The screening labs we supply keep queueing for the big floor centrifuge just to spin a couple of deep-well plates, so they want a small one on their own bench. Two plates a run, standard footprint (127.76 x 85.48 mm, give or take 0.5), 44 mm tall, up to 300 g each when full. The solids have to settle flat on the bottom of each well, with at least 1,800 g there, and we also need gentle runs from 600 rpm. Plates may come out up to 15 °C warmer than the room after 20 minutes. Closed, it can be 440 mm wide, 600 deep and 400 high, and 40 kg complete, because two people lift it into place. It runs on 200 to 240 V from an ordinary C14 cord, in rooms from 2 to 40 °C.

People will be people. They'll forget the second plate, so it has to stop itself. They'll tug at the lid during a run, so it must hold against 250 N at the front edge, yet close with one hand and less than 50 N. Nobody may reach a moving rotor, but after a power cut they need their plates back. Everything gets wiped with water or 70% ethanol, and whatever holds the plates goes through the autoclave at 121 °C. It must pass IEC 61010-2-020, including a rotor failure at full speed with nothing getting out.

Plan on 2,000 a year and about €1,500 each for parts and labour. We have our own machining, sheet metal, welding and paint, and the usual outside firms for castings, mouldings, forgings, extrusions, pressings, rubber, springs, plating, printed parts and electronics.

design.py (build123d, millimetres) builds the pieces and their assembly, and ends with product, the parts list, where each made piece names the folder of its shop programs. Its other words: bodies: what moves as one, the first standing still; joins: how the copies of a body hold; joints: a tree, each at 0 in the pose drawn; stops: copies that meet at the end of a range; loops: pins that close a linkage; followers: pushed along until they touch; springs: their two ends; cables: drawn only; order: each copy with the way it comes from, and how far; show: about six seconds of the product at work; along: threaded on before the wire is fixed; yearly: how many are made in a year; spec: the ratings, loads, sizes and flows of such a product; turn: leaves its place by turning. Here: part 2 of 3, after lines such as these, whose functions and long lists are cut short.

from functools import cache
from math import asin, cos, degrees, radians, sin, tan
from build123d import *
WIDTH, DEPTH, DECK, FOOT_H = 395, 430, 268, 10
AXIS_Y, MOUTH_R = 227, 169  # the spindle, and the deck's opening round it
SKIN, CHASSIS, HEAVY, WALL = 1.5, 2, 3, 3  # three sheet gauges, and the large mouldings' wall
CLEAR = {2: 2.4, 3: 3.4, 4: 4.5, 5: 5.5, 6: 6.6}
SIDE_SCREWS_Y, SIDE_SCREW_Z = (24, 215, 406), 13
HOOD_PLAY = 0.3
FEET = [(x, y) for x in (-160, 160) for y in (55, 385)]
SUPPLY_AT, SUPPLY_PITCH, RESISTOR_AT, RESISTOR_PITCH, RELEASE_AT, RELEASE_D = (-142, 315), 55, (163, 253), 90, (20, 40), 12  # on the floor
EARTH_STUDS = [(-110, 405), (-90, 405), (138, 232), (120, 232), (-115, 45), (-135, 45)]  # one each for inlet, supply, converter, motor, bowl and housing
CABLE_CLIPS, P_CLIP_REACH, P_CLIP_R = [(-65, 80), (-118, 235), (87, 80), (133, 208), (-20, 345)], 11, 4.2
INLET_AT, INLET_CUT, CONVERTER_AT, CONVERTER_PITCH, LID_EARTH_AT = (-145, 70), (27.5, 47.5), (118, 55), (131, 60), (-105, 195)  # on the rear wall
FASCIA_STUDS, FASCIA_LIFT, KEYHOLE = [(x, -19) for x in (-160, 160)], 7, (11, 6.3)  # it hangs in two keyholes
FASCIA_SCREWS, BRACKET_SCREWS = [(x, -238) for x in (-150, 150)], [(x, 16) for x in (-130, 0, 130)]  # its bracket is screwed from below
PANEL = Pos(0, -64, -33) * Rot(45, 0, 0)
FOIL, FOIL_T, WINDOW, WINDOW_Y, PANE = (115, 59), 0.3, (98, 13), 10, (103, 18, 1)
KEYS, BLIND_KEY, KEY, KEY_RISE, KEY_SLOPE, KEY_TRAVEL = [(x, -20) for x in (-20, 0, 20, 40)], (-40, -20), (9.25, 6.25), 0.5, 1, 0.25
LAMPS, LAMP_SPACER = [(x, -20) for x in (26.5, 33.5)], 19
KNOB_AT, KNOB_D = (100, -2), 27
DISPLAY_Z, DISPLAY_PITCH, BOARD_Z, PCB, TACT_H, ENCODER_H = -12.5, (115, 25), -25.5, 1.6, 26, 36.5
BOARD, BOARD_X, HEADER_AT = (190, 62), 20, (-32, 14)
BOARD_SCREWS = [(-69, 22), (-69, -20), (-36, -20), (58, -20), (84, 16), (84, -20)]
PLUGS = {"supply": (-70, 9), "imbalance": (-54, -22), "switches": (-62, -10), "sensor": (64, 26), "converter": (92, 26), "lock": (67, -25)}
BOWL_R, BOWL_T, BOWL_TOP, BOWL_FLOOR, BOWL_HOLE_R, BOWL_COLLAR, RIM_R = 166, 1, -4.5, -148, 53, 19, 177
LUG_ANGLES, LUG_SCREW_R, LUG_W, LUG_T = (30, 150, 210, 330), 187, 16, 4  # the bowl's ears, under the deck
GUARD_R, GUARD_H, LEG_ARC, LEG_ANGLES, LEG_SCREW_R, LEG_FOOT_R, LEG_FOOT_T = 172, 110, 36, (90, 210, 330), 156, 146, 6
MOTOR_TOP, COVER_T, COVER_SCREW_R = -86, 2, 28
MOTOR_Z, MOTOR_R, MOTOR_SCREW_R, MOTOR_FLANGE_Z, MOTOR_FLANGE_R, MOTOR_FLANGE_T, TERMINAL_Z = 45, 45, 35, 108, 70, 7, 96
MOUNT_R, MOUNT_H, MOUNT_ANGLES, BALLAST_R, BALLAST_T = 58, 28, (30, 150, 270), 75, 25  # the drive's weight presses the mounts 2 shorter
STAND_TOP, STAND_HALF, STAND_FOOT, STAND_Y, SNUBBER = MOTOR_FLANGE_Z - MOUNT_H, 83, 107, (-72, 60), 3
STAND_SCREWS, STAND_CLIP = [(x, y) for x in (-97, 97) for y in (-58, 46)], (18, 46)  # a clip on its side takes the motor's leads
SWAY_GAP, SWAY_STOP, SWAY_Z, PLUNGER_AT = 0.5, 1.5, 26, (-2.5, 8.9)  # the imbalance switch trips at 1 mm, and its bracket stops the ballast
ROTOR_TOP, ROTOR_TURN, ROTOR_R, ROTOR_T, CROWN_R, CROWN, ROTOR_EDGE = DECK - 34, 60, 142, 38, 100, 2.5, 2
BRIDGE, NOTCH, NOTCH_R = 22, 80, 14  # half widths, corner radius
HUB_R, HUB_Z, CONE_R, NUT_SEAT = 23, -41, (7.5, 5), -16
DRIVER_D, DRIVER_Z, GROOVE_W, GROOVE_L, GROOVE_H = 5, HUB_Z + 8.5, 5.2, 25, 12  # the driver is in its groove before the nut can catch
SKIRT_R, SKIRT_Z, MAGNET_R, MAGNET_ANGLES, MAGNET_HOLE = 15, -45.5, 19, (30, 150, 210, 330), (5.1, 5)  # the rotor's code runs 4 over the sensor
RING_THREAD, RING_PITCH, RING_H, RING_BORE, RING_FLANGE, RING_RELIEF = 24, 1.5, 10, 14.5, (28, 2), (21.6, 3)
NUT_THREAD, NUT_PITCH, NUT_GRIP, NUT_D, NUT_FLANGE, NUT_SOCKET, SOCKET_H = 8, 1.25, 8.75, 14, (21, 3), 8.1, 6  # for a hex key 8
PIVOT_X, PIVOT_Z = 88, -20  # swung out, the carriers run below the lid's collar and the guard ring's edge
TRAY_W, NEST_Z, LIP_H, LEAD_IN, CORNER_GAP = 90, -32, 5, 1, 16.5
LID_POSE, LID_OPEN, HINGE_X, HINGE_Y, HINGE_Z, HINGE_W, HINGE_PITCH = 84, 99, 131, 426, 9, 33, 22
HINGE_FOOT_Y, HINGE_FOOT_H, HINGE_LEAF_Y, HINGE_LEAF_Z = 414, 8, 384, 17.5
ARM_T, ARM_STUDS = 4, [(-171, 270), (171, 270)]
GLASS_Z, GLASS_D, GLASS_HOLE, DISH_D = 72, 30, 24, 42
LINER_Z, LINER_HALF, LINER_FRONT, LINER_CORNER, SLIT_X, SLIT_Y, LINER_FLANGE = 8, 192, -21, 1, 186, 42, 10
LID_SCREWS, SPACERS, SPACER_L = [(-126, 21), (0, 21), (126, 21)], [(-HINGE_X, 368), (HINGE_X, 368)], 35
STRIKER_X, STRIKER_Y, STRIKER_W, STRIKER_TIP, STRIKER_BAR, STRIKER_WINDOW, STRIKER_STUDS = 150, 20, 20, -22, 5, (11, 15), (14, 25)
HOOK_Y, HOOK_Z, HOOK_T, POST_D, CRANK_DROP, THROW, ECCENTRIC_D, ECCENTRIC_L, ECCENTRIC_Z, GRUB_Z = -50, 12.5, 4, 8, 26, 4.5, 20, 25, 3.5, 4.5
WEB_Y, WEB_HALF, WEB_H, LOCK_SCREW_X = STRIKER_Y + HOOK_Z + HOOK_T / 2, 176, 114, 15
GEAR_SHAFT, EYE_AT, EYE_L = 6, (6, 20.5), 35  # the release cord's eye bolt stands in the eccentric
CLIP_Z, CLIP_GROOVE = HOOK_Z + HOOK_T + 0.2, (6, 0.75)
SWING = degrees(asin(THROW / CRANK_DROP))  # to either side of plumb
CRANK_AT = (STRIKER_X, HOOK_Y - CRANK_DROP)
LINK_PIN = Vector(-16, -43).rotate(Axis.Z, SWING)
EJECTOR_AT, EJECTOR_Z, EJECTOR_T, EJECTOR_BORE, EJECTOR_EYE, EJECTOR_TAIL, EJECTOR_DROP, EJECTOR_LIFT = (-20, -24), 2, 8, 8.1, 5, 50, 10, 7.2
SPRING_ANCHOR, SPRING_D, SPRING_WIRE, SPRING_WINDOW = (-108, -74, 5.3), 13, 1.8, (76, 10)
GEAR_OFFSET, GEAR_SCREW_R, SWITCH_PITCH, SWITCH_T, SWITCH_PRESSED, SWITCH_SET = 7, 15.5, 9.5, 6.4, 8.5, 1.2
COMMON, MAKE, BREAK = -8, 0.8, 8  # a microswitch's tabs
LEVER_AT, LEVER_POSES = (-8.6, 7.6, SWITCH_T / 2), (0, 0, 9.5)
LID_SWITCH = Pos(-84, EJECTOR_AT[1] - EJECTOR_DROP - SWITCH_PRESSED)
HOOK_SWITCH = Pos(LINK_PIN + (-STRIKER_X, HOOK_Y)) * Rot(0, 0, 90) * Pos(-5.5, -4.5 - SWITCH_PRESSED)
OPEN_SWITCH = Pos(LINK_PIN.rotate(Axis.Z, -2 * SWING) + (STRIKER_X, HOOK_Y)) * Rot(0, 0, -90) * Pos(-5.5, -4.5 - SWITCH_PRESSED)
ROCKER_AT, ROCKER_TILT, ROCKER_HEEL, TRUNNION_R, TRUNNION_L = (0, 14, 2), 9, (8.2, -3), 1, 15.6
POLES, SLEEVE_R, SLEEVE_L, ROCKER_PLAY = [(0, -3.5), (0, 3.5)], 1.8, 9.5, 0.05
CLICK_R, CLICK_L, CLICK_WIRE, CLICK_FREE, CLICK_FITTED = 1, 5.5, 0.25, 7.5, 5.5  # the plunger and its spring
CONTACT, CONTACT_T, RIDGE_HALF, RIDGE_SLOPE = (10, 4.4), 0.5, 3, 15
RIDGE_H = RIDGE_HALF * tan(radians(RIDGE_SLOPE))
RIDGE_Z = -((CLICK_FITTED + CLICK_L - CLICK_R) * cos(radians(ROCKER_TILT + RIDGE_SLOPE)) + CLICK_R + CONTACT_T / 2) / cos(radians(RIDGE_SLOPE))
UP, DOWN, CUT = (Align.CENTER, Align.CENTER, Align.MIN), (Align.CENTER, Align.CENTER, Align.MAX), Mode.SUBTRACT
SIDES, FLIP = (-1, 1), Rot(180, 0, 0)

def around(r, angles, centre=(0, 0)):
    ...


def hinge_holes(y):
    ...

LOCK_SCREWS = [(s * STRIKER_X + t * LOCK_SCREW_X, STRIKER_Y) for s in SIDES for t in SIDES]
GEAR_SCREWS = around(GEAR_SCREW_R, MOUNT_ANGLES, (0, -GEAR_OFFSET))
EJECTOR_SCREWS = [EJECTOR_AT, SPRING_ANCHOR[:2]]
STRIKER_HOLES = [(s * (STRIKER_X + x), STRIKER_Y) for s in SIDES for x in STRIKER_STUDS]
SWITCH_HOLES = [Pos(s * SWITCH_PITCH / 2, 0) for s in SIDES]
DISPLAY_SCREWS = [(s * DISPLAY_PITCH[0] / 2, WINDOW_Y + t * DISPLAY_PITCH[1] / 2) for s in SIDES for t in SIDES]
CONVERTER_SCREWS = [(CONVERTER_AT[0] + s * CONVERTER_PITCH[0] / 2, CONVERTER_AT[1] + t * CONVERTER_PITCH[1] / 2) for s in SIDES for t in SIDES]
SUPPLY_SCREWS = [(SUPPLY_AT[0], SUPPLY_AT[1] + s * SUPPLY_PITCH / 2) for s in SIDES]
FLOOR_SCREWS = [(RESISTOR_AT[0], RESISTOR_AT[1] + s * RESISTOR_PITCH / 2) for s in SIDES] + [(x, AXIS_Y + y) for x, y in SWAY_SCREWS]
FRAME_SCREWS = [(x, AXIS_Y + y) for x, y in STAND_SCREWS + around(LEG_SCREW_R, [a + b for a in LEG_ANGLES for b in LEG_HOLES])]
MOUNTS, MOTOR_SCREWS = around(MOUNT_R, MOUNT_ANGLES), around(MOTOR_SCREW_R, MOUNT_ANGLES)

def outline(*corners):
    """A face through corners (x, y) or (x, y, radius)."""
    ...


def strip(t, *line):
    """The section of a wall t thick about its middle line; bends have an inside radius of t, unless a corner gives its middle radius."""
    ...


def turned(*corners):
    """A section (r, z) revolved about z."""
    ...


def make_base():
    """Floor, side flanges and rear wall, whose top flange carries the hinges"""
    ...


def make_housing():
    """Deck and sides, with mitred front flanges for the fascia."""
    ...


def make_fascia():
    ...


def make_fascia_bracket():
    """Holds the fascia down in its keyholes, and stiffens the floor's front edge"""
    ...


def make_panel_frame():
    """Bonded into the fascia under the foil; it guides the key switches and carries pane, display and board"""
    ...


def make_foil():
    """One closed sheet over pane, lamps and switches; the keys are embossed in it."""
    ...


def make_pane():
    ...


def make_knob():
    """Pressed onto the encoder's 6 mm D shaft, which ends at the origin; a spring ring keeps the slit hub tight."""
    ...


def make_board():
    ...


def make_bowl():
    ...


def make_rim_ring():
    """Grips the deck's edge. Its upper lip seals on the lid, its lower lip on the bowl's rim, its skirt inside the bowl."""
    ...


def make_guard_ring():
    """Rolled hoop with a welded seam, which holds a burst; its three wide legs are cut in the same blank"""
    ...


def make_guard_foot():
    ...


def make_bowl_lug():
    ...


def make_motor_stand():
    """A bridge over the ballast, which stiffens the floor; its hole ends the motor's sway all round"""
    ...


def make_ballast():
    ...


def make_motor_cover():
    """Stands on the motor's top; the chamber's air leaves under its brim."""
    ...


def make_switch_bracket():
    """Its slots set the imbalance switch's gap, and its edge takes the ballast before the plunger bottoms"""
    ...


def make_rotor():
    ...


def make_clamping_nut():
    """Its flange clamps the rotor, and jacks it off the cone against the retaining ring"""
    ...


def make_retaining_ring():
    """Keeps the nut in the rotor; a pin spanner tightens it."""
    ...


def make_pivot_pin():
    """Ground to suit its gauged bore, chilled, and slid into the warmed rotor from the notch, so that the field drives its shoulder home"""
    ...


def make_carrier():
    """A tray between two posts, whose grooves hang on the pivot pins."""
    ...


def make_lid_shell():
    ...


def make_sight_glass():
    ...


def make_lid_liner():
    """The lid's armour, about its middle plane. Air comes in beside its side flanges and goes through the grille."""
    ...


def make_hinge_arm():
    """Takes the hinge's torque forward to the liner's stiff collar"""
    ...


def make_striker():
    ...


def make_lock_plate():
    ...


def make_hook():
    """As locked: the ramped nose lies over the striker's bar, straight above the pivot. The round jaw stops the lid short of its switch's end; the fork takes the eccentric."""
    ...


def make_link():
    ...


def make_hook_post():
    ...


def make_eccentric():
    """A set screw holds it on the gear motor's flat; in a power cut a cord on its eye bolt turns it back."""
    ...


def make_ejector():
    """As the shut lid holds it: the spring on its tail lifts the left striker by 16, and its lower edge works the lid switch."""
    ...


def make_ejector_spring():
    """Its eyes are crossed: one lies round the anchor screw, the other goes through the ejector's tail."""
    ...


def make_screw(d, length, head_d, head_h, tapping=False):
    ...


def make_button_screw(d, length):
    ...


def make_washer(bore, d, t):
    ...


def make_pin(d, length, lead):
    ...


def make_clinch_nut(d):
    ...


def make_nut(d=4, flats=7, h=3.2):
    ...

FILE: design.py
def make_spacer():
    with BuildPart() as spacer:
        with BuildSketch():
            RegularPolygon(4, 6, major_radius=False)
        extrude(amount=SPACER_L)
        add(turned((0, 0), (2.1, 0), (2.1, SPACER_L + 9), (1.2, SPACER_L + 11), (0, SPACER_L + 11)))
        Cylinder(2, 9, align=UP, mode=CUT)
    return spacer.part


def make_clip():
    with BuildPart() as clip:
        add(make_washer(6, 12, 0.7))
        with Locations((0, 5)):
            Box(5.3, 10, 2, mode=CUT)
    return clip.part


def make_hinge_foot():
    """Fixed half of the friction hinge, about its axis; the heel stops the lid."""
    heel, top, front = HINGE_LEAF_Z - HINGE_Z, HINGE_FOOT_H - HINGE_Z, HINGE_FOOT_Y - HINGE_Y - 6
    with BuildPart() as foot:
        with BuildSketch(Plane.YZ):
            add(outline((front, -HINGE_Z), (heel, -HINGE_Z), (heel, -heel * tan(radians(LID_OPEN - 90))), (0, 0), (0, top), (front, top, 1.5)))
            Circle(6)
        extrude(amount=HINGE_W / 2, both=True)
        Cylinder(6.3, HINGE_W - 10, rotation=(0, 90, 0), mode=CUT)
        Cylinder(3, HINGE_W, rotation=(0, 90, 0))
        with Locations((0, HINGE_FOOT_Y - HINGE_Y)), GridLocations(HINGE_PITCH, 0, 2, 1):
            Hole(CLEAR[4] / 2)
    return foot.part


def make_hinge_leaf():
    top, seat, y = HINGE_LEAF_Z - HINGE_Z, LINER_Z + SKIN + ARM_T - HINGE_Z, HINGE_LEAF_Y - HINGE_Y
    with BuildPart() as leaf:
        with BuildSketch(Plane.YZ):
            add(outline((0, 2), (0, top), (y - 7, top), (y - 7, seat), (y + 16, seat), (y + 16, 2)))
            Circle(6.3, mode=CUT)
        extrude(amount=HINGE_W / 2, both=True)
        with BuildSketch(Plane.YZ):
            Circle(6)
            add(outline((0, 2), (0, top), (-8, top), (-8, 2)))
            Circle(3, mode=CUT)
        extrude(amount=HINGE_W / 2 - 5.1, both=True)
        with Locations((0, y)), GridLocations(HINGE_PITCH, 0, 2, 1):
            Hole(CLEAR[4] / 2)
    return leaf.part


def make_motor():
    """From the bench. Its flange stands on the mounts, and keeps drips off the terminals below it."""
    top, flange = DECK + MOTOR_TOP, MOTOR_FLANGE_Z + MOTOR_FLANGE_T
    with BuildPart() as motor:
        add(turned((7.55, top), (33, top, 1), (33, top - 18), (MOTOR_R, top - 18, 3), (MOTOR_R, flange), (MOTOR_FLANGE_R, flange), (MOTOR_FLANGE_R, MOTOR_FLANGE_Z), (MOTOR_R, MOTOR_FLANGE_Z),
                   (MOTOR_R, MOTOR_Z, 2), (0, MOTOR_Z), (0, top - 120), (7.55, top - 120)))
        with Locations((MAGNET_R, 0, top)):
            Box(4, 4, 2.5, align=UP)  # Hall sensor
        with Locations((MOTOR_R, -4, TERMINAL_Z)):
            Box(20, 36, 16)  # terminal box
        for places, r, z, depth in ((around(COVER_SCREW_R, MOUNT_ANGLES), 1.5, top - 9, 9), (MOTOR_SCREWS, 3, MOTOR_Z, 14), (MOUNTS, CLEAR[6] / 2, MOTOR_FLANGE_Z, MOTOR_FLANGE_T)):
            with Locations(*[(x, y, z) for x, y in places]):
                Cylinder(r, depth, align=UP, mode=CUT)
    return motor.part


def make_motor_shaft():
    """Cone, driver and thread, from the rotor's top."""
    r, foot, top = NUT_THREAD / 2, DECK + MOTOR_TOP - ROTOR_TOP - 120, NUT_SEAT + NUT_GRIP
    with BuildPart() as shaft:
        add(turned((0, foot), (CONE_R[0], foot), (CONE_R[0], HUB_Z), (CONE_R[1] + 0.3, NUT_SEAT - 3), (r, NUT_SEAT - 3), (r, top - 0.6), (r - 0.6, top), (0, top)))
        with Locations((0, 0, DRIVER_Z)):
            Cylinder(DRIVER_D / 2, 19, rotation=(90, 0, 0))
    return shaft.part


def make_microplate():
    """SBS plate, 96 deep wells at 9 mm."""
    with BuildPart() as plate:
        with BuildSketch():
            RectangleRounded(85.48, 127.76, 3.2)
        extrude(amount=2.41)
        with BuildSketch():
            RectangleRounded(82, 124, 3)
        extrude(amount=44)
        with BuildSketch(Plane.XY.offset(3)), GridLocations(9, 9, 8, 12):
            Circle(3.6)
        extrude(amount=44, mode=CUT)
    return plate.part


def make_gear_motor():
    with BuildPart() as motor:
        with Locations((0, -GEAR_OFFSET)):
            Cylinder(18.5, 26.5, align=DOWN)
            Cylinder(17.25, 57.3, align=DOWN)
            with GridLocations(22, 0, 2, 1):
                Box(0.5, 3, 63.3, align=DOWN)
        Cylinder(6, 6, align=UP)
        Cylinder(3.03, 12, mode=CUT)
        with Locations(*GEAR_SCREWS):
            Cylinder(1.5, 7.2, mode=CUT)
    return motor.part


def make_d_shaft(start, end, flat, flat_length):
    with BuildPart() as shaft:
        with Locations((0, 0, end)):
            Cylinder(3, end - start, align=DOWN)
            with Locations((0, flat)):
                Box(6, 6, flat_length, align=DOWN, mode=CUT)
    return shaft.part


def make_switch(lever=True):
    with BuildPart() as switch:
        with Locations((0, 2.2)):
            Box(19.8, 10.2, SWITCH_T, align=UP)
        with Locations(*[(x, -6, SWITCH_T / 2) for x in (COMMON, MAKE, BREAK)]):
            Box(0.5, 6.6, 3.2)
        if lever:
            with Locations(LEVER_AT):
                Cylinder(0.65, 3.8, mode=CUT)
        else:
            with Locations((*PLUNGER_AT, SWITCH_T / 2)):
                Cylinder(1.05, 12, rotation=(90, 0, 0), mode=CUT)
        with Locations(*SWITCH_HOLES):
            Hole(CLEAR[2] / 2)
    return switch.part


def make_switch_lever():
    with BuildPart() as lever:
        Cylinder(0.6, 3.6)
        Box(16, 0.3, 3.6, align=(Align.MIN, Align.CENTER, Align.CENTER))
    return lever.part


def make_control_body(side, high, neck_d, neck_h, bore):
    """The case of a key switch or of the encoder, standing on the board."""
    with BuildPart() as body:
        Box(side, side, high, align=UP)
        Cylinder(neck_d / 2, neck_h, align=UP)
        with Locations((0, 0, 1)):
            Cylinder(bore / 2, neck_h, align=UP, mode=CUT)
    return body.part


def make_display():
    with BuildPart() as display:
        Box(122, 33, PCB, align=DOWN)
        with GridLocations(*DISPLAY_PITCH, 2, 2):
            Hole(1.75)
        Box(107, 23, 7, align=UP)
        with Locations(HEADER_AT):
            Box(40.6, 2.5, PCB + 8.5, align=DOWN)  # 16-way socket 8.5 high, over the 2.54 body of the board's header
    return display.part


def make_converter():
    """It lies on its side, in the cooling air's way to the rear slots"""
    with BuildPart() as converter:
        Box(143, 72, 3, align=UP)
        with GridLocations(*CONVERTER_PITCH, 2, 2):
            Hole(2.5)
        Box(118, 72, 122, align=UP)
        with Locations((0, 0, 22)), GridLocations(0, 9, 1, 7):
            Box(143, 5, 34, mode=CUT)
    return converter.part


def make_supply():
    with BuildPart() as supply:
        Box(51, 78, 28, align=UP)
        with Locations((0, 32, 16)):
            Box(51, 14, 12, align=UP, mode=CUT)  # the terminals' step
        with GridLocations(0, SUPPLY_PITCH, 1, 2):
            Cylinder(1.5, 3, align=UP, mode=CUT)
    return supply.part


def make_resistor():
    with BuildPart() as resistor:
        Box(30, RESISTOR_PITCH + 12, CHASSIS, align=UP)
        Box(30, RESISTOR_PITCH - 14, 16, align=UP)
        Box(16, 20, 23, align=UP)  # thermal cut-out
        with GridLocations(0, RESISTOR_PITCH, 1, 2):
            Hole(CLEAR[4] / 2)
    return resistor.part


def make_inlet():
    """IEC 60320 C14, with fuse drawer and switch; it snaps into the rear wall."""
    with BuildPart() as inlet:
        Box(31, 51.5, 3, align=UP)
        with BuildSketch():
            RectangleRounded(INLET_CUT[0] - 0.3, INLET_CUT[1] - 0.3, 2)
        extrude(amount=-24)
        with BuildSketch(Plane.XZ):
            add(outline((-14.3, -CHASSIS), (-13, -9), (13, -9), (14.3, -CHASSIS)))
        extrude(amount=4, both=True)
        with Locations((0, -13.5, 3)):
            Box(24, 16, 17, align=DOWN, mode=CUT)
            with Locations((-7, 2, -3), (7, 2, -3), (0, -2, -1)):
                Box(2, 4, 32, align=DOWN)
        with Locations(ROCKER_AT):
            with Locations((0, 0, Vector(ROCKER_HEEL).rotate(Axis.Z, -ROCKER_TILT).Y)):  # this floor stops the rocker's heels
                Box(19, 13, 8, align=UP, mode=CUT)
            with Locations(*POLES):
                Box(*CONTACT, RIDGE_H + CONTACT_T / 2 - RIDGE_Z, align=DOWN, mode=CUT)
            Cylinder(TRUNNION_R + ROCKER_PLAY, TRUNNION_L + 0.4, rotation=(90, 0, 0), mode=CUT)
    return inlet.part


def make_rocker():
    """About its trunnions; a sleeve for each pole seats a spring and guides its plunger."""
    x, z = ROCKER_HEEL
    with BuildPart() as rocker:
        with BuildSketch(Plane.XZ):
            add(outline((-8.8, 3.2), (0, 1.8), (8.8, 3.2), (x, z), (-x, z)))
        extrude(amount=6.4, both=True)
        Cylinder(TRUNNION_R, TRUNNION_L, rotation=(90, 0, 0))
        with Locations(*POLES):
            Cylinder(SLEEVE_R, SLEEVE_L, align=DOWN)
            Cylinder(CLICK_R + ROCKER_PLAY, SLEEVE_L, align=DOWN, mode=CUT)
    return rocker.part


def make_rocker_plunger():
    with BuildPart() as plunger:
        with Locations((0, 0, CLICK_L - CLICK_R)):
            Cylinder(CLICK_R, CLICK_L - CLICK_R, align=DOWN)
            Sphere(CLICK_R)
    return plunger.part


def make_contact_blade():
    """About its greased ridge."""
    end = CONTACT[0] / 2
    with BuildPart() as blade:
        with BuildSketch(Plane.XZ):
            add(strip(CONTACT_T, (-end, -RIDGE_H), (-RIDGE_HALF, -RIDGE_H), (0, 0), (RIDGE_HALF, -RIDGE_H), (end, -RIDGE_H)))
        extrude(amount=CONTACT[1] / 2, both=True)
    return blade.part


def make_cable_clip():
    """A P-clip, about its screw."""
    with BuildPart() as clip:
        with BuildSketch(Plane.XZ):
            add(outline((-P_CLIP_REACH, 0), (5, 0), (5, 2.4), (-P_CLIP_REACH, 2.4)))
            with Locations((-P_CLIP_REACH, P_CLIP_R)):
                Circle(P_CLIP_R)
                Circle(3, mode=CUT)
        extrude(amount=5, both=True)
        Hole(2.2)
    return clip.part


def make_eye_bolt():
    with BuildPart() as bolt:
        Cylinder(2, EYE_L - 4.5, align=UP)
        with Locations((0, 0, EYE_L)):
            Torus(4.7, 1.7, rotation=(0, 90, 0))
    return bolt.part


def make_hole_plug():
    r = RELEASE_D / 2 - 0.05
    with BuildPart() as plug:
        add(turned((0, -1.5), (7.75, -1.5, 0.5), (7.75, 0), (r, 0), (r, CHASSIS), (r + 0.4, CHASSIS + 0.8), (r - 0.5, 9.5), (r - 1.1, 9.5), (r - 1.1, 0), (0, 0)))
        with Locations((0, 0, 0.4)), PolarLocations(r, 4):
            Box(4, 3, 10, align=UP, mode=CUT)
    return plug.part


def make_earth_tag():
    with BuildPart() as tag:
        add(make_washer(4.3, 8, 0.75))
        with Locations((-6, 0)):
            Box(6, 3, 0.75, align=UP)
        with Locations((-12, 0)):
            Box(10, 4, 4, align=UP)
    return tag.part


# ---- Places

FLOOR, TOP, CHAMBER = Pos(0, 0, FOOT_H), Pos(0, 0, DECK), Pos(0, AXIS_Y, DECK)
INSIDE, SPINDLE = FLOOR * Pos(0, 0, CHASSIS), Pos(0, AXIS_Y)
REAR = Pos(0, DEPTH - CHASSIS, FOOT_H) * Rot(90, 0, 0)
LOCK = Pos(0, WEB_Y, DECK) * Rot(90, 0, 0)
DESK = TOP * PANEL
HINGE = Pos(0, HINGE_Y, DECK + HINGE_Z)
LID = HINGE * Rot(-LID_POSE, 0, 0) * Pos(0, -HINGE_Y, -HINGE_Z)
ROTOR = Pos(0, AXIS_Y, ROTOR_TOP) * Rot(0, 0, ROTOR_TURN)
CARRIERS = [ROTOR * Rot(0, 0, a) * Pos(PIVOT_X, 0, PIVOT_Z) for a in (0, 180)]
POSTS = [LOCK * Pos(s * STRIKER_X, HOOK_Y) for s in SIDES]
HOOKS = [post * Pos(0, 0, HOOK_Z) * Rot(0, 0, -2 * SWING) for post in POSTS]
LINK_PINS = [hook * Pos(LINK_PIN) for hook in HOOKS]
GEAR = LOCK * Pos(*CRANK_AT, -HEAVY)
CRANK = LOCK * Pos(*CRANK_AT, ECCENTRIC_Z) * Rot(0, 0, 90 - SWING)
EYE_BOLT = CRANK * Pos(0, *EYE_AT) * Rot(0, -90, 0)
EJECTOR = LOCK * Pos(*EJECTOR_AT, EJECTOR_Z) * Rot(0, 0, -EJECTOR_LIFT)
SPRING_ENDS = [(LOCK * Pos(*SPRING_ANCHOR) * Pos(-4 - SPRING_WIRE / 2, 0)).position, (EJECTOR * Pos(0.6, -EJECTOR_TAIL, EJECTOR_T / 2)).position]
SPRING = Plane(SPRING_ENDS[0], x_dir=(SPRING_ENDS[1] - SPRING_ENDS[0]).cross(Vector(0, 1, 0)), z_dir=SPRING_ENDS[1] - SPRING_ENDS[0]).location
SWITCHES = [LOCK * place for place in (LID_SWITCH, HOOK_SWITCH, OPEN_SWITCH)]
LEVERS = [switch * Pos(*LEVER_AT) * Rot(0, 0, 12.5 - pose) for switch, pose in zip(SWITCHES, LEVER_POSES)]
SWAY_SWITCH = Plane((-SWITCH_T / 2, AXIS_Y - BALLAST_R - SWAY_GAP - PLUNGER_AT[1], SWAY_Z), x_dir=(0, 0, -1), z_dir=(1, 0, 0)).location
INLET = REAR * Pos(*INLET_AT, -CHASSIS) * Rot(0, 180, 0)
ROCKER = INLET * Pos(*ROCKER_AT) * Rot(0, -ROCKER_TILT, 0)
SLEEVES = [ROCKER * Pos(*pole) * FLIP for pole in POLES]
SIDE_SCREWS = [FLOOR * Pos(s * WIDTH / 2, y, SIDE_SCREW_Z) * Rot(0, s * 90, 0) for s in SIDES for y in SIDE_SCREWS_Y]


def on(frame, places, z=0, down=False):
    return [frame * Pos(x, y, z) * Rot(180 * down, 0, 0) for x, y in places]


def copies(piece, *groups):
    return [place * piece for group in groups for place in group]


def raised(places, z):
    return [place * Pos(0, 0, z) for place in places]


P_CLIPS = [place * Rot(0, 0, a) for place, a in zip(on(INSIDE, CABLE_CLIPS), (0, 0, 0, 0, 90))] + [INSIDE * SPINDLE * Plane.YZ.location * Pos(*STAND_CLIP, STAND_HALF)]
WELD_STUDS = [Pos(SKIN - WIDTH / 2, 75, 90) * Rot(0, 90, 180), CHAMBER * Pos(-65, -95, BOWL_FLOOR - BOWL_T) * Rot(180, 0, -90), LID * Pos(-90, 385, LINER_Z + SKIN) * Rot(0, 0, -90)]  # housing, bowl, lid
LID_EARTH = REAR * Pos(*LID_EARTH_AT) * Rot(180, 0, 90)
EARTHS = [place * Rot(0, 0, 90 if place.position.Y > 300 else -90) for place in on(INSIDE, EARTH_STUDS)] + raised([LID_EARTH], CHASSIS) + raised(WELD_STUDS, 1)
SWITCH_SCREWS = [switch * hole for switch in (*SWITCHES, SWAY_SWITCH) for hole in SWITCH_HOLES]


if __name__ == "__main__":
    assembly = Compound(children=[
        FLOOR * make_base(),  # Base-1
        TOP * make_housing(),  # Housing-1
        TOP * make_fascia(),  # Fascia-1
        INSIDE * make_fascia_bracket(),  # Fascia bracket-1
        DESK * make_panel_frame(),  # Panel frame-1
        DESK * make_foil(),  # Foil-1
        DESK * Pos(0, WINDOW_Y, -PANE[2]) * make_pane(),  # Pane-1
        DESK * Pos(*KNOB_AT, BOARD_Z + ENCODER_H) * make_knob(),  # Knob-1
        DESK * Pos(0, 0, BOARD_Z - PCB) * make_board(),  # Control board-1
        CHAMBER * make_bowl(),  # Bowl-1
        CHAMBER * make_rim_ring(),  # Rim ring-1
        CHAMBER * Pos(0, 0, BOWL_TOP - BOWL_T) * make_guard_ring(),  # Guard ring-1
        *copies(make_guard_foot(), [INSIDE * SPINDLE * Rot(0, 0, a) for a in LEG_ANGLES]),  # Guard foot
        *copies(make_bowl_lug(), [CHAMBER * Pos(0, 0, BOWL_TOP - BOWL_T - LUG_T) * Rot(0, 0, a) for a in LUG_ANGLES]),  # Bowl lug
        INSIDE * SPINDLE * make_motor_stand(),  # Motor stand-1
        SPINDLE * Pos(0, 0, MOTOR_Z - BALLAST_T) * make_ballast(),  # Ballast-1
        CHAMBER * Pos(0, 0, MOTOR_TOP) * make_motor_cover(),  # Motor cover-1
        INSIDE * SPINDLE * make_switch_bracket(),  # Switch bracket-1
        ROTOR * make_rotor(),  # Rotor-1
        ROTOR * Pos(0, 0, NUT_SEAT) * make_clamping_nut(),  # Clamping nut-1
        ROTOR * make_retaining_ring(),  # Retaining ring-1
        *copies(make_pivot_pin(), [c * Rot(s * 90, 0, 0) * Pos(0, 0, NOTCH) for c in CARRIERS for s in SIDES]),  # Pivot pin
        *copies(make_carrier(), CARRIERS),  # Carrier
        LID * make_lid_shell(),  # Lid shell-1
        LID * Pos(0, AXIS_Y, GLASS_Z) * make_sight_glass(),  # Sight glass-1
        LID * Pos(0, 0, LINER_Z + SKIN / 2) * make_lid_liner(),  # Lid liner-1
        *copies(make_hinge_arm(), [LID * Pos(0, 0, LINER_Z + SKIN + ARM_T / 2) * Rot(0, a, 0) for a in (180, 0)]),  # Hinge arm
        *copies(make_striker(), [LID * Pos(s * STRIKER_X, STRIKER_Y) * Rot(0, 0, 90 - 90 * s) for s in SIDES]),  # Striker
        LOCK * make_lock_plate(),  # Lock plate-1
        *copies(make_hook(), HOOKS),  # Hook
        *copies(make_hook_post(), POSTS),  # Hook post
        LINK_PINS[0] * Rot(0, 0, 2 * SWING) * Pos(STRIKER_X, 0, -HEAVY - 0.5) * make_link(),  # Link-1
        CRANK * make_eccentric(),  # Eccentric-1
        EJECTOR * make_ejector(),  # Ejector-1
        SPRING * make_ejector_spring(),  # Ejector spring-1
        *copies(make_microplate(), [c * Pos(0, 0, NEST_Z) for c in CARRIERS]),  # Microplate
        *copies(make_pin(5, 5, 0.1), on(ROTOR, around(MAGNET_R, MAGNET_ANGLES), SKIRT_Z)),  # Code magnet
        SPINDLE * make_motor(),  # Motor-1
        ROTOR * make_motor_shaft(),  # Motor shaft-1
        *copies(turned((3, 0), (9.7, 0), (9.7, 2), (4.7, 2), (4.7, 7), (0, 7), (0, 6), (3, 6)), on(SPINDLE, MOUNTS, STAND_TOP), on(SPINDLE, MOUNTS, MOTOR_FLANGE_Z, True)),  # Mount end
        *copies(turned((4.7, 2), (10, 2), (10, MOUNT_H - 2), (4.7, MOUNT_H - 2), (4.7, MOUNT_H - 7), (0, MOUNT_H - 7), (0, 7), (4.7, 7)), on(SPINDLE, MOUNTS, STAND_TOP)),  # Mount rubber
        *copies(turned((0, -2), (12.5, -2), (10.5, -FOOT_H, 1), (0, -FOOT_H)), on(FLOOR, FEET)),  # Foot
        *copies(turned((0, -2), (12.5, -2), (12.5, 0), (3, 0), (3, 18), (0, 18)), on(FLOOR, FEET)),  # Foot stud
        *copies(make_hinge_foot(), [HINGE * Pos(s * HINGE_X, 0) for s in SIDES]),  # Hinge foot
        *copies(make_hinge_leaf(), [HINGE * Pos(s * HINGE_X, 0) * Rot(-LID_POSE, 0, 0) for s in SIDES]),  # Hinge leaf
        GEAR * make_gear_motor(),  # Gear motor-1
        GEAR * Rot(0, 0, 90 - SWING) * make_d_shaft(-5.9, 21, 5.5, 12),  # Gear motor shaft-1
        *copies(make_switch(), SWITCHES),  # Microswitch
        *copies(make_switch_lever(), LEVERS),  # Microswitch lever
        SWAY_SWITCH * make_switch(False),  # Imbalance switch-1
        SWAY_SWITCH * Pos(*PLUNGER_AT, SWITCH_T / 2) * Rot(90, 0, 0) * make_pin(2, 5, 0.3),  # Imbalance switch plunger-1
        *copies(make_control_body(6, 3.1, 5, 3.5, 3.6), on(DESK, KEYS, BOARD_Z)),  # Key switch
        *copies(make_pin(3.5, TACT_H - 1 - KEY_TRAVEL, 0.1), on(DESK, KEYS, BOARD_Z + 1 + KEY_TRAVEL)),  # Key switch button
        *copies(turned((0, 0), (2, 0), (2, LAMP_SPACER + 1), (1.5, LAMP_SPACER + 1), (1.5, LAMP_SPACER + 5.2, 1.4), (0, LAMP_SPACER + 5.2)), on(DESK, LAMPS, BOARD_Z)),  # Lamp
        DESK * Pos(*KNOB_AT, BOARD_Z) * make_control_body(12, 6.5, 7, 13.5, 6.06),  # Encoder-1
        DESK * Pos(*KNOB_AT, BOARD_Z) * make_d_shaft(1, ENCODER_H, 4.5, 10),  # Encoder shaft-1
        DESK * Pos(0, WINDOW_Y, DISPLAY_Z) * make_display(),  # Display-1
        DESK * Pos(0, WINDOW_Y, DISPLAY_Z + 7) * Box(*PANE[:2], 0.7, align=UP),  # Display screen-1
        REAR * Pos(*CONVERTER_AT) * make_converter(),  # Converter-1
        INSIDE * Pos(*SUPPLY_AT) * make_supply(),  # Power supply-1
        INSIDE * Pos(*RESISTOR_AT) * make_resistor(),  # Brake resistor-1
        INLET * make_inlet(),  # Mains inlet-1
        ROCKER * make_rocker(),  # Mains rocker-1
        *copies(make_washer(2 * (CLICK_R - CLICK_WIRE), 2 * CLICK_R, CLICK_FITTED), SLEEVES),  # Rocker spring
        *copies(make_rocker_plunger(), raised(SLEEVES, CLICK_FITTED)),  # Rocker plunger
        *copies(make_contact_blade(), on(INLET * Pos(*ROCKER_AT), POLES, RIDGE_Z)),  # Contact blade
        *copies(make_pin(4, 10, 0.05), on(FLOOR, EARTH_STUDS), [LID_EARTH]),  # Earth stud

        *copies(turned((0, 0), (2.75, 0), (2.75, 1), (2, 1), (2, 10), (0, 10)), WELD_STUDS),  # Weld stud
        *copies(make_earth_tag(), EARTHS),  # Earth terminal
        *copies(make_washer(4.3, 8, 0.5), raised(EARTHS, 0.75)),  # Toothed washer
        *copies(make_nut(), raised(EARTHS, 1.25)),  # Earth nut
        *copies(make_cable_clip(), P_CLIPS),  # Cable clip
        FLOOR * Pos(*RELEASE_AT) * make_hole_plug(),  # Release plug-1
        EYE_BOLT * make_eye_bolt(),  # Eye bolt-1
        *copies(make_pin(4, 10, 0.05), on(LID, STRIKER_HOLES + ARM_STUDS, LINER_Z)),  # Stud
        *copies(make_pin(4, 15, 0.05), on(LID, hinge_holes(HINGE_LEAF_Y), LINER_Z)),  # Hinge stud
        *copies(make_nut(), on(LID, STRIKER_HOLES, LINER_Z + SKIN + HEAVY), on(LID, hinge_holes(HINGE_LEAF_Y), HINGE_LEAF_Z),
                on(LID, ARM_STUDS, LINER_Z + SKIN + ARM_T), raised(LINK_PINS, HOOK_T), raised([EYE_BOLT], ECCENTRIC_D / 2)),  # Nut
        *copies(make_clinch_nut(4), [s * Pos(0, 0, -SKIN - HOOD_PLAY - CHASSIS) * FLIP for s in SIDE_SCREWS], on(REAR, CONVERTER_SCREWS, -CHASSIS, True),
                on(TOP, hinge_holes(HINGE_FOOT_Y), -SKIN - CHASSIS, True), on(FLOOR, FLOOR_SCREWS + CABLE_CLIPS, 0, True), on(INSIDE, BRACKET_SCREWS, SKIN), [P_CLIPS[5] * Pos(0, 0, -HEAVY) * FLIP]),  # Clinch nut M4
        *copies(make_clinch_nut(5), on(TOP, LOCK_SCREWS, -SKIN - HEAVY, True)),  # Clinch nut M5
        *copies(make_clinch_nut(6), on(INSIDE, FEET), on(INSIDE * SPINDLE, STAND_SCREWS, HEAVY)),  # Clinch nut M6
        *copies(make_button_screw(4, 8), SIDE_SCREWS, on(INSIDE, FLOOR_SCREWS, CHASSIS), on(REAR, CONVERTER_SCREWS, 3), on(LID, SPACERS, LINER_Z, True), raised(P_CLIPS[:5], 2.4),
                on(FLOOR, BRACKET_SCREWS, 0, True), on(CHAMBER, around(LUG_SCREW_R, LUG_ANGLES), BOWL_TOP), raised(P_CLIPS[5:], 2.4)),  # Case screw
        *copies(make_spacer(), on(LID, SPACERS, LINER_Z + SKIN)),  # Spacer
        *copies(make_button_screw(4, 16), on(TOP, hinge_holes(HINGE_FOOT_Y), HINGE_FOOT_H)),  # Hinge screw
        *copies(make_button_screw(5, 8), on(TOP, LOCK_SCREWS)),  # Lock screw
        *copies(make_button_screw(5, 10), [p * Pos(0, 0, -HEAVY) * FLIP for p in POSTS]),  # Post screw
        *copies(make_button_screw(6, 10), on(FLOOR, FRAME_SCREWS, 0, True)),  # Frame screw
        *copies(make_button_screw(6, 8), on(SPINDLE, MOUNTS, STAND_TOP - HEAVY, True)),  # Mount screw
        *copies(make_button_screw(6, 12), on(SPINDLE, MOUNTS, MOTOR_FLANGE_Z + MOTOR_FLANGE_T)),  # Flange screw
        *copies(make_button_screw(6, 35), on(SPINDLE, MOTOR_SCREWS, MOTOR_Z - BALLAST_T, True)),  # Motor screw
        *copies(make_button_screw(3, 8), on(CHAMBER, around(COVER_SCREW_R, MOUNT_ANGLES), MOTOR_TOP + COVER_T)),  # Cover screw
        *copies(make_button_screw(3, 6), on(GEAR, GEAR_SCREWS, HEAVY)),  # Gear screw
        *copies(make_button_screw(3, 4), on(FLOOR, SUPPLY_SCREWS, 0, True)),  # Supply screw
        *copies(make_screw(2, 12, 4, 1.6), raised(SWITCH_SCREWS, SWITCH_T)),  # Switch screw
        *copies(make_nut(2, 4, 1.6), raised(SWITCH_SCREWS[:6], -HEAVY - 1.6), raised(SWITCH_SCREWS[6:], -CHASSIS - 1.6)),  # Switch nut
        *copies(make_screw(4.2, 13, 8, 3.5, True), on(LID, LID_SCREWS, LINER_Z, True), on(TOP * Rot(90, 0, 0), FASCIA_SCREWS, -SKIN, True)),  # Shell screw
        *copies(turned((0, -11), (0.5, -11), (2.1, -8), (2.1, 0), (3, 0), (3, 1.8), (5, 1.8), (5, 4, 1), (0, 4)), on(TOP * Rot(90, 0, 0), FASCIA_STUDS, 0, True)),  # Fascia stud
        *copies(make_screw(2.9, 9.5, 5.5, 2.4, True), on(DESK, DISPLAY_SCREWS, DISPLAY_Z - PCB, True), on(DESK, BOARD_SCREWS, BOARD_Z - PCB, True)),  # Board screw
        *copies(turned((0, 8), (2, 8), (2, 2), (1.5, 2), (1.5, 0), (2.5, 0), (2.5, -6), (4.5, -6), (4.5, -10), (0, -10)), LINK_PINS),  # Link screw
        *copies(make_washer(5.3, 10, 2), raised(LINK_PINS, -6)),  # Link washer
        *copies(turned((0, -11), (3, -11), (3, -2.5), (2.3, -2.5), (2.3, 0), (4, 0), (4, 12), (6.5, 12), (6.5, 17.5), (0, 17.5)), on(LOCK, EJECTOR_SCREWS)),  # Ejector screw
        *copies(make_nut(6, 10, 5.2), on(LOCK, EJECTOR_SCREWS, -HEAVY, True)),  # Ejector nut
        *copies(make_washer(8.4, 16, 1.6), [EJECTOR * Pos(0, 0, z) for z in (-1.8, EJECTOR_T + 0.2)]),  # Ejector washer
        *copies(make_clip(), raised(POSTS, CLIP_Z)),  # Clip
        DESK * Pos(*KNOB_AT, BOARD_Z + ENCODER_H - 6.5) * make_washer(9.3, 10.1, 3),  # Knob ring-1
        CRANK * Pos(0, 12.5, GRUB_Z) * Rot(-90, 0, 0) * turned((0, 0), (2, 0), (2, -9.5), (1.5, -10), (0, -10)),  # Set screw-1
    ])


def at(frame, *point):
    return list((frame * Pos(*point, *[0] * (3 - len(point)))).position)


def way(frame, *direction):
    return list(Vector(*at(frame, *direction)) - frame.position)


def each(piece, first, last=None):
    """Copies 1 to first, or first to last."""
    return [f"{piece}-{n}" for n in (range(first, last + 1) if last else range(1, first + 1))]


def made(name, material, finish, **more):
    return {name: {"folder": name.lower().replace(" ", "_"), "material": material, "finish": finish, **more}}


def bought(name, material, finish, grams, **more):
    return {"bought": name, "material": material, "finish": finish, "grams": grams, **more}


def threads(d, pitch, places, z0, z1, male=False):
    return [{"male": male, "d": d, "pitch": pitch, "from": [x, y, z0], "to": [x, y, z1]} for x, y in places]


def put(what, source=(0, 0, 1), travel=30, **more):
    return {"put": [what] if isinstance(what, str) else what, "from": list(source), "travel": travel, **more}


def earthed(first, last, source=(0, 0, 1)):
    return [put(each(piece, first, last), source, 12) for piece in ("Earth terminal", "Toothed washer", "Earth nut")]


def joint(name, kind, parent, frame, axis, span=None, **more):
    return {"name": name, "type": kind, "on": parent, "moves": name, "at": at(frame), "axis": way(frame, *axis), **({"range": span} if span else {}), **more}


def wire(colour, d, *points):
    return {"d": d, "finish": f"{colour} plastic", "through": [[p[0], list(p[1])] if len(p) == 2 else ["frame", list(p)] for p in points]}


def clipped(n, x=0, z=0):
    """A lead's way through a cable clip."""
    return [at(P_CLIPS[n - 1], x - P_CLIP_REACH, y, z + P_CLIP_R) for y in (-12, -5, 5, 12)]


def tag(n):
    """A lead's way out of an earth terminal."""
    return [at(EARTHS[n - 1], -17, 0, 2), at(EARTHS[n - 1], -27, 0, 4)]


def earth(n, *points):
    return wire("green-yellow", 2.5, *tag(n), *points)


def plug(name, pole=0):
    """A lead's way out of its socket behind the control board."""
    x, y = PLUGS[name]
    return [at(DESK, x + 2.5 * pole, y, BOARD_Z - PCB - depth) for depth in (0, 18)]


def switch_leads(name, first, place, tabs, *via):
    return [wire("black", 1.2, *plug(name, first + k), *[(x + 2 * k, y, z) for x, y, z in via], at(place, tab, -15, SWITCH_T), at(place, tab, -9, SWITCH_T / 2)) for k, tab in enumerate(tabs)]


def terminal(x):
    """A lead's way into the converter's power terminals."""
    return [at(CONVERTER, x, -17, 12), at(CONVERTER, x, -15)]


def motor_lead(core):
    """A lead's way up through the stand's clip, and in a slack bow to the swaying motor."""
    y = AXIS_Y - 10 + 6 * core
    return [*clipped(6, 2.4 * (core // 2) - 1.2, 2.4 * (core % 2) - 1.2), (STAND_HALF, y, TERMINAL_Z - 2), ("sway", (MOTOR_R + 10, y, TERMINAL_Z))]


def act(name, moves, start, end, grip, place, by, curve, hold="Housing-1"):
    return {"act": name, "joint": moves, "from": start, "to": end, "grip": grip, "at": place, "hold": hold, "by": by, "curve": curve, "source": "worked"}


MOTOR = "three-phase induction motor 230 V 300 W, 15000 rpm, 0.7 N m up to 4000 rpm, enclosed, with flange, cone shaft, Hall sensor and thermal cut-out"
GEAR_MOTOR, MOUNT = "gear motor 37 mm, 12 V, 35 rpm, 0.7 N m", "rubber buffer mount 20 x 30 M6, 40 Shore A, two tapped holes"
FRICTION_HINGE, RUBBER_FOOT = "one-way torque hinge 33 wide, 5.5 N m closing, 0.5 opening, with end stop, for M4", "instrument foot 25 x 10, rubber, on an M6 x 18 stud"
SWITCH, PLUNGER_SWITCH, TACT = "lever microswitch 20 x 10, gold contacts, 30 V 0.1 A", "plunger microswitch 20 x 10, gold contacts, 30 V 0.1 A", "tactile key switch 6 x 6 x 26, through-hole, 3.5 N"
ENCODER, DISPLAY = "rotary encoder 11 mm, 20 detents, 20 pulses, shaft 30", "character LCD module 16 x 1, 122 x 33, 5 V, lit"
MAINS = f"IEC appliance inlet with switch and fuse T 4 A, C14, snap-in, 2 mm, rocker 3 N, its springs 1 N/mm, free length {CLICK_FREE}"
CLICKS = [[f"Rocker plunger-{n}", f"Contact blade-{n}"] for n in (1, 2)]
BELOW, FRONT, BACK, LEFT, RIGHT = (0, 0, -1), (0, -1, 0), (0, 1, 0), (-1, 0, 0), (1, 0, 0)
LID_OUT, LID_IN, DESK_OUT, DESK_IN = way(LID, 0, 0, 1), way(LID, 0, 0, -1), way(DESK, 0, 0, 1), way(DESK, 0, 0, -1)
LOCKED, NUT_OFF, SWAY = 180 - 2 * SWING, 360 * NUT_GRIP / NUT_PITCH, degrees(SWAY_STOP / (STAND_TOP + MOUNT_H / 2 - MOTOR_Z + BALLAST_T))
CAUGHT = LID_POSE - 0.2  # here the lid switch trips, and the hooks' ramps take the strikers
AJAR = LID_POSE - 2.3  # the ejector lifts the lid so far
CONVERTER = REAR * Pos(*CONVERTER_AT, 122)  # its terminal face
SUPPLY, RESISTOR = INSIDE * Pos(*SUPPLY_AT) * Pos(0, 32, 16), INSIDE * Pos(*RESISTOR_AT)
ORIGIN = [(0, 0)]

product = {
    "name": "Benchtop centrifuge with swing-out microplate rotor",
    "yearly": 2000,
    "pieces": {
        **made("Base", "galvanised steel DX51D", "zinc steel"),
        **made("Housing", "steel DC01", "#ececef paint"),
        **made("Fascia", "ABS V0", "#4fa9bb plastic"),
        **made("Fascia bracket", "galvanised steel DX51D", "zinc steel"),
        **made("Panel frame", "ABS V0", "#0b5f7c plastic"),
        **made("Foil", "PET", "clear", flexible=True),
        **made("Pane", "PC", "clear"),
        **made("Knob", "ABS", "#0b6785 plastic"),
        **made("Control board", "FR4", "green"),
        **made("Bowl", "stainless steel 304", "stainless steel"),
        **made("Rim ring", "silicone", "#c4c7cc rubber"),
        **made("Guard ring", "mild steel S235", "zinc steel"),
        **made("Guard foot", "mild steel S235", "zinc steel"),
        **made("Bowl lug", "mild steel S235", "zinc steel"),
        **made("Motor stand", "galvanised steel DX51D", "zinc steel"),
        **made("Ballast", "mild steel S235", "zinc steel"),
        **made("Motor cover", "PC-ABS V0", "black plastic"),
        **made("Switch bracket", "galvanised steel DX51D", "zinc steel"),
        **made("Rotor", "aluminium 7075-T6", "aluminium", threads=threads(RING_THREAD, RING_PITCH, ORIGIN, -RING_FLANGE[1], -RING_H - 1)),
        **made("Clamping nut", "stainless steel 303", "stainless steel", threads=threads(NUT_THREAD, NUT_PITCH, ORIGIN, 0, -NUT_SEAT - SOCKET_H)),
        **made("Retaining ring", "stainless steel 303", "stainless steel", threads=threads(RING_THREAD, RING_PITCH, ORIGIN, -5, -RING_H, True)),
        **made("Pivot pin", "stainless steel 420", "stainless steel"),
        **made("Carrier", "aluminium 7075-T6", "black anodised aluminium"),
        **made("Lid shell", "ABS V0", "#ececef plastic"),
        **made("Sight glass", "PC", "clear"),
        **made("Lid liner", "steel DC01", "#9a9dab paint"),
        **made("Hinge arm", "mild steel S235", "zinc steel"),
        **made("Striker", "stainless steel 304", "stainless steel"),
        **made("Lock plate", "galvanised steel DX51D", "zinc steel"),
        **made("Hook", "mild steel S235", "zinc steel"),
        **made("Hook post", "brass C360", "brass"),
        **made("Link", "mild steel S235", "zinc steel"),
        **made("Eccentric", "brass C360", "brass"),
        **made("Ejector", "mild steel S235", "zinc steel"),
        **made("Ejector spring", "spring steel", "zinc steel"),
        "Microplate": bought("SBS deep-well microplate, 96 wells", "PP medical", "#f0eefa plastic", 100, prop=True),
        "Code magnet": bought("samarium-cobalt disc magnet 5 x 5, to 250 C", "samarium cobalt", "nickel", 0.8),
        "Motor": bought(MOTOR, "aluminium", "aluminium", 4500, threads=threads(3, 0.5, around(COVER_SCREW_R, MOUNT_ANGLES), DECK + MOTOR_TOP, DECK + MOTOR_TOP - 9)
                        + threads(6, 1, MOTOR_SCREWS, MOTOR_Z, MOTOR_Z + 14)),
        "Motor shaft": bought(MOTOR, "steel", "steel", 210, threads=threads(NUT_THREAD, NUT_PITCH, ORIGIN, NUT_SEAT + NUT_GRIP, NUT_SEAT - 3, True)),
        "Mount end": bought(MOUNT, "zinc steel", "zinc steel", 5.8, threads=threads(6, 1, ORIGIN, 0, 6)),
        "Mount rubber": bought(MOUNT, "rubber, 40 shore a", "black rubber", 9),
        "Foot": bought(RUBBER_FOOT, "rubber", "black rubber", 4),
        "Foot stud": bought(RUBBER_FOOT, "zinc steel", "zinc steel", 11, threads=threads(6, 1, ORIGIN, 0, 18, True)),
        "Hinge foot": bought(FRICTION_HINGE, "zinc", "aluminium", 45),
        "Hinge leaf": bought(FRICTION_HINGE, "zinc", "aluminium", 70),
        "Gear motor": bought(GEAR_MOTOR, "steel", "zinc steel", 163, threads=threads(3, 0.5, GEAR_SCREWS, 0, -3.6)),
        "Gear motor shaft": bought(GEAR_MOTOR, "steel", "steel", 7),
        "Microswitch": bought(SWITCH, "pbt", "black plastic", 1.6),
        "Microswitch lever": bought(SWITCH, "stainless steel 301", "stainless steel", 0.15),
        "Imbalance switch": bought(PLUNGER_SWITCH, "pbt", "black plastic", 1.6),
        "Imbalance switch plunger": bought(PLUNGER_SWITCH, "pom", "red plastic", 0.02),
        "Lamp": bought("LED 3 mm, yellow, 10 mA, on a spacer 19 long", "epoxy", "yellow, lit", 0.4),
        "Key switch": bought(TACT, "pa6", "black plastic", 0.25),
        "Key switch button": bought(TACT, "pom", "grey plastic", 0.3),
        "Encoder": bought(ENCODER, "zinc steel", "zinc steel", 4),
        "Encoder shaft": bought(ENCODER, "aluminium", "aluminium", 1.8),
        "Display": bought(DISPLAY, "glass-filled epoxy board", "black", 39),
        "Display screen": bought(DISPLAY, "glass", "white, lit", 4),
        "Converter": bought("frequency converter 200 to 240 V 370 W with brake chopper, 24 V enable input and standstill relay", "aluminium", "dark grey plastic", 1000),
        "Power supply": bought("cased power supply, 200 to 240 V mains to 12 V, 25 W", "aluminium", "aluminium", 170,
                               threads=threads(3, 0.5, [(0, s * SUPPLY_PITCH / 2) for s in SIDES], 0, 3)),
        "Brake resistor": bought("aluminium-cased brake resistor 330 ohm 60 W with thermal cut-out 250 V 10 A", "aluminium", "aluminium", 110),
        "Mains inlet": bought(MAINS, "pa6", "black plastic", 28),
        "Mains rocker": bought(MAINS, "pc", "black plastic", 1.5),
        "Rocker spring": bought(MAINS, "spring steel", "steel", 0.02),
        "Rocker plunger": bought(MAINS, "pa6", "white plastic", 0.02),
        "Contact blade": bought(MAINS, "brass, silver-plated", "silver", 0.2),
        "Earth terminal": bought("earth ring terminal M4, 1.5 mm2", "copper, tinned", "tin", 0.7),
        "Toothed washer": bought("toothed lock washer M4, DIN 6798 A", "spring steel", "zinc steel", 0.1),
        "Weld stud": bought("earth weld stud M4 x 10, ISO 13918 PT, A2", "stainless steel 304", "stainless steel", 0.9, threads=threads(4, 0.7, ORIGIN, 2, 10, True)),
        "Cable clip": bought("nylon P-clip 6 mm, 10 wide, M4, black", "pa6", "black plastic", 0.65, flexible=True),
        "Release plug": bought("hole plug 12 mm, flat head 15.5, panel 0.8 to 3.2", "pa6", "black plastic", 0.6, flexible=True),
        "Eye bolt": bought("bent eye bolt M4 x 30, eye 6", "zinc steel", "zinc steel", 4.5, threads=threads(4, 0.7, ORIGIN, 0, 22, True)),
        "Fascia stud": bought("keyhole shoulder screw for plastics, 4.2 x 11, shoulder 6 x 1.8, head 10", "zinc steel", "zinc steel", 2.6, threads=threads(4.2, -1.4, ORIGIN, 0, -11, True)),
        "Ejector screw": bought("shoulder screw 8 x 12, M6, ISO 7379, 12.9", "alloy steel 12.9", "blackened steel", 12, threads=threads(6, 1, ORIGIN, -2.5, -11, True)),
        "Ejector washer": {"bought": "NYLON M8"},
        "Knob ring": bought("knob spring ring for a 9.4 hub", "spring steel", "blackened steel", 0.3, flexible=True),
        "Link screw": bought("shoulder screw, shoulder 5 x 6, thread M4 x 8, 12.9", "alloy steel 12.9", "blackened steel", 3.4, threads=threads(4, 0.7, ORIGIN, 2, 8, True)),
        "Link washer": bought("nylon spacer washer 5.3 x 10 x 2", "pa6", "white plastic", 0.13),
        "Spacer": bought("hexagon spacer 35 long, M4 inside, self-tapping stud 4.2", "zinc steel", "zinc steel", 15,
                         threads=threads(4, 0.7, ORIGIN, 0, 9) + threads(4.2, -1.4, ORIGIN, SPACER_L, SPACER_L + 11, True)),
        "Stud": {"bought": "STUD M4x10", "finish": "#9a9dab paint"},
        "Hinge stud": {"bought": "STUD M4x15", "finish": "#9a9dab paint"},
        **{name: {"bought": size, "finish": "zinc steel"} for name, size in {
            "Earth stud": "STUD M4x10", "Earth nut": "ISO4032 M4", "Nut": "ISO4032 M4", "Clinch nut M4": "CLINCH M4", "Clinch nut M5": "CLINCH M5", "Clinch nut M6": "CLINCH M6",
            "Case screw": "ISO7380 M4x8", "Hinge screw": "ISO7380 M4x16", "Lock screw": "ISO7380 M5x8", "Frame screw": "ISO7380 M6x10", "Mount screw": "ISO7380 M6x8",
            "Flange screw": "ISO7380 M6x12", "Post screw": "ISO7380 M5x10", "Ejector nut": "ISO4032 M6",
            "Motor screw": "ISO7380 M6x35", "Cover screw": "ISO7380 M3x8", "Gear screw": "ISO7380 M3x6", "Supply screw": "ISO7380 M3x4", "Switch nut": "ISO4032 M2",
            "Switch screw": "ISO7045 M2x12", "Shell screw": "TAPPING 4.2x13", "Board screw": "TAPPING 2.9x9.5", "Clip": "DIN6799 6", "Set screw": "ISO4026 M4x10"}.items()},
    },
    "bodies": {
        "frame": ["Base-1"],
        "lid": ["Lid liner-1", "Lid shell-1", "Sight glass-1", *each("Striker", 2), *each("Hinge leaf", 2), *each("Hinge arm", 2), *each("Stud", 6), *each("Hinge stud", 4), *each("Nut", 10),
                *each("Shell screw", 3), *each("Spacer", 2), *each("Case screw", 15, 16), "Weld stud-3", "Earth terminal-10", "Toothed washer-10", "Earth nut-10"],
        "sway": ["Motor-1", "Ballast-1", "Motor cover-1", *each("Mount end", 4, 6), *each("Flange screw", 3), *each("Motor screw", 3), *each("Cover screw", 3)],
        "spindle": ["Motor shaft-1"],
        "rotor": ["Rotor-1", "Retaining ring-1", *each("Pivot pin", 4), *each("Code magnet", 4)],
        "nut": ["Clamping nut-1"],
        **{f"carrier {n}": [f"Carrier-{n}"] for n in (1, 2)},
        **{f"plate {n}": [f"Microplate-{n}"] for n in (1, 2)},
        "lock": ["Eccentric-1", "Gear motor shaft-1", "Set screw-1", "Eye bolt-1", "Nut-13"],
        **{f"hook {n}": [f"Hook-{n}", f"Link screw-{n}", f"Link washer-{n}", f"Nut-{10 + n}"] for n in (1, 2)},
        "link": ["Link-1"],
        "ejector": ["Ejector-1"],
        "plunger": ["Imbalance switch plunger-1"],
        **{f"lever {n}": [f"Microswitch lever-{n}"] for n in (1, 2, 3)},
        "knob": ["Knob-1", "Knob ring-1", "Encoder shaft-1"],
        **{f"button {n}": [f"Key switch button-{n}"] for n in (1, 2, 3, 4)},
        "mains": ["Mains rocker-1"],
        **{f"click {n}": [f"Rocker plunger-{n}"] for n in (1, 2)},
    },
    "joins": [
        *[[c, "Base-1", "press"] for c in (*each("Clinch nut M4", 23), *each("Clinch nut M6", 4), *each("Earth stud", 7))],  # all pressed nuts and studs are clinched
        *[[stud, c, "weld"] for stud, c in zip(each("Weld stud", 3), ("Housing-1", "Bowl-1", "Lid liner-1"))],
        *[[c, "Fascia bracket-1", "press"] for c in each("Clinch nut M4", 24, 26)],
        *[[c, "Motor stand-1", "press"] for c in (*each("Clinch nut M6", 5, 8), "Clinch nut M4-27")],
        *[[c, "Guard ring-1", "weld"] for c in (*each("Guard foot", 3), *each("Bowl lug", 4))],  # MIG fillets
        *[[c, "Lock plate-1", "press"] for c in each("Clinch nut M5", 4)],
        *[[c, "Lid liner-1", "press"] for c in (*each("Stud", 6), *each("Hinge stud", 4))],
        *[[c, "Rotor-1", "press"] for c in each("Pivot pin", 4)],
        *[[c, "Rotor-1", "glue"] for c in each("Code magnet", 4)],
        *[[c, "Control board-1", "solder"] for c in (*each("Key switch", 4), *each("Lamp", 2), "Encoder-1")],
        ["Knob-1", "Encoder shaft-1", "press"], ["Knob ring-1", "Knob-1", "clamp"], ["Mains inlet-1", "Base-1", "snap"], ["Release plug-1", "Base-1", "snap"],
        *[[c, "Panel frame-1", "glue"] for c in ("Fascia-1", "Foil-1", "Pane-1")], ["Sight glass-1", "Lid shell-1", "glue"],
    ],
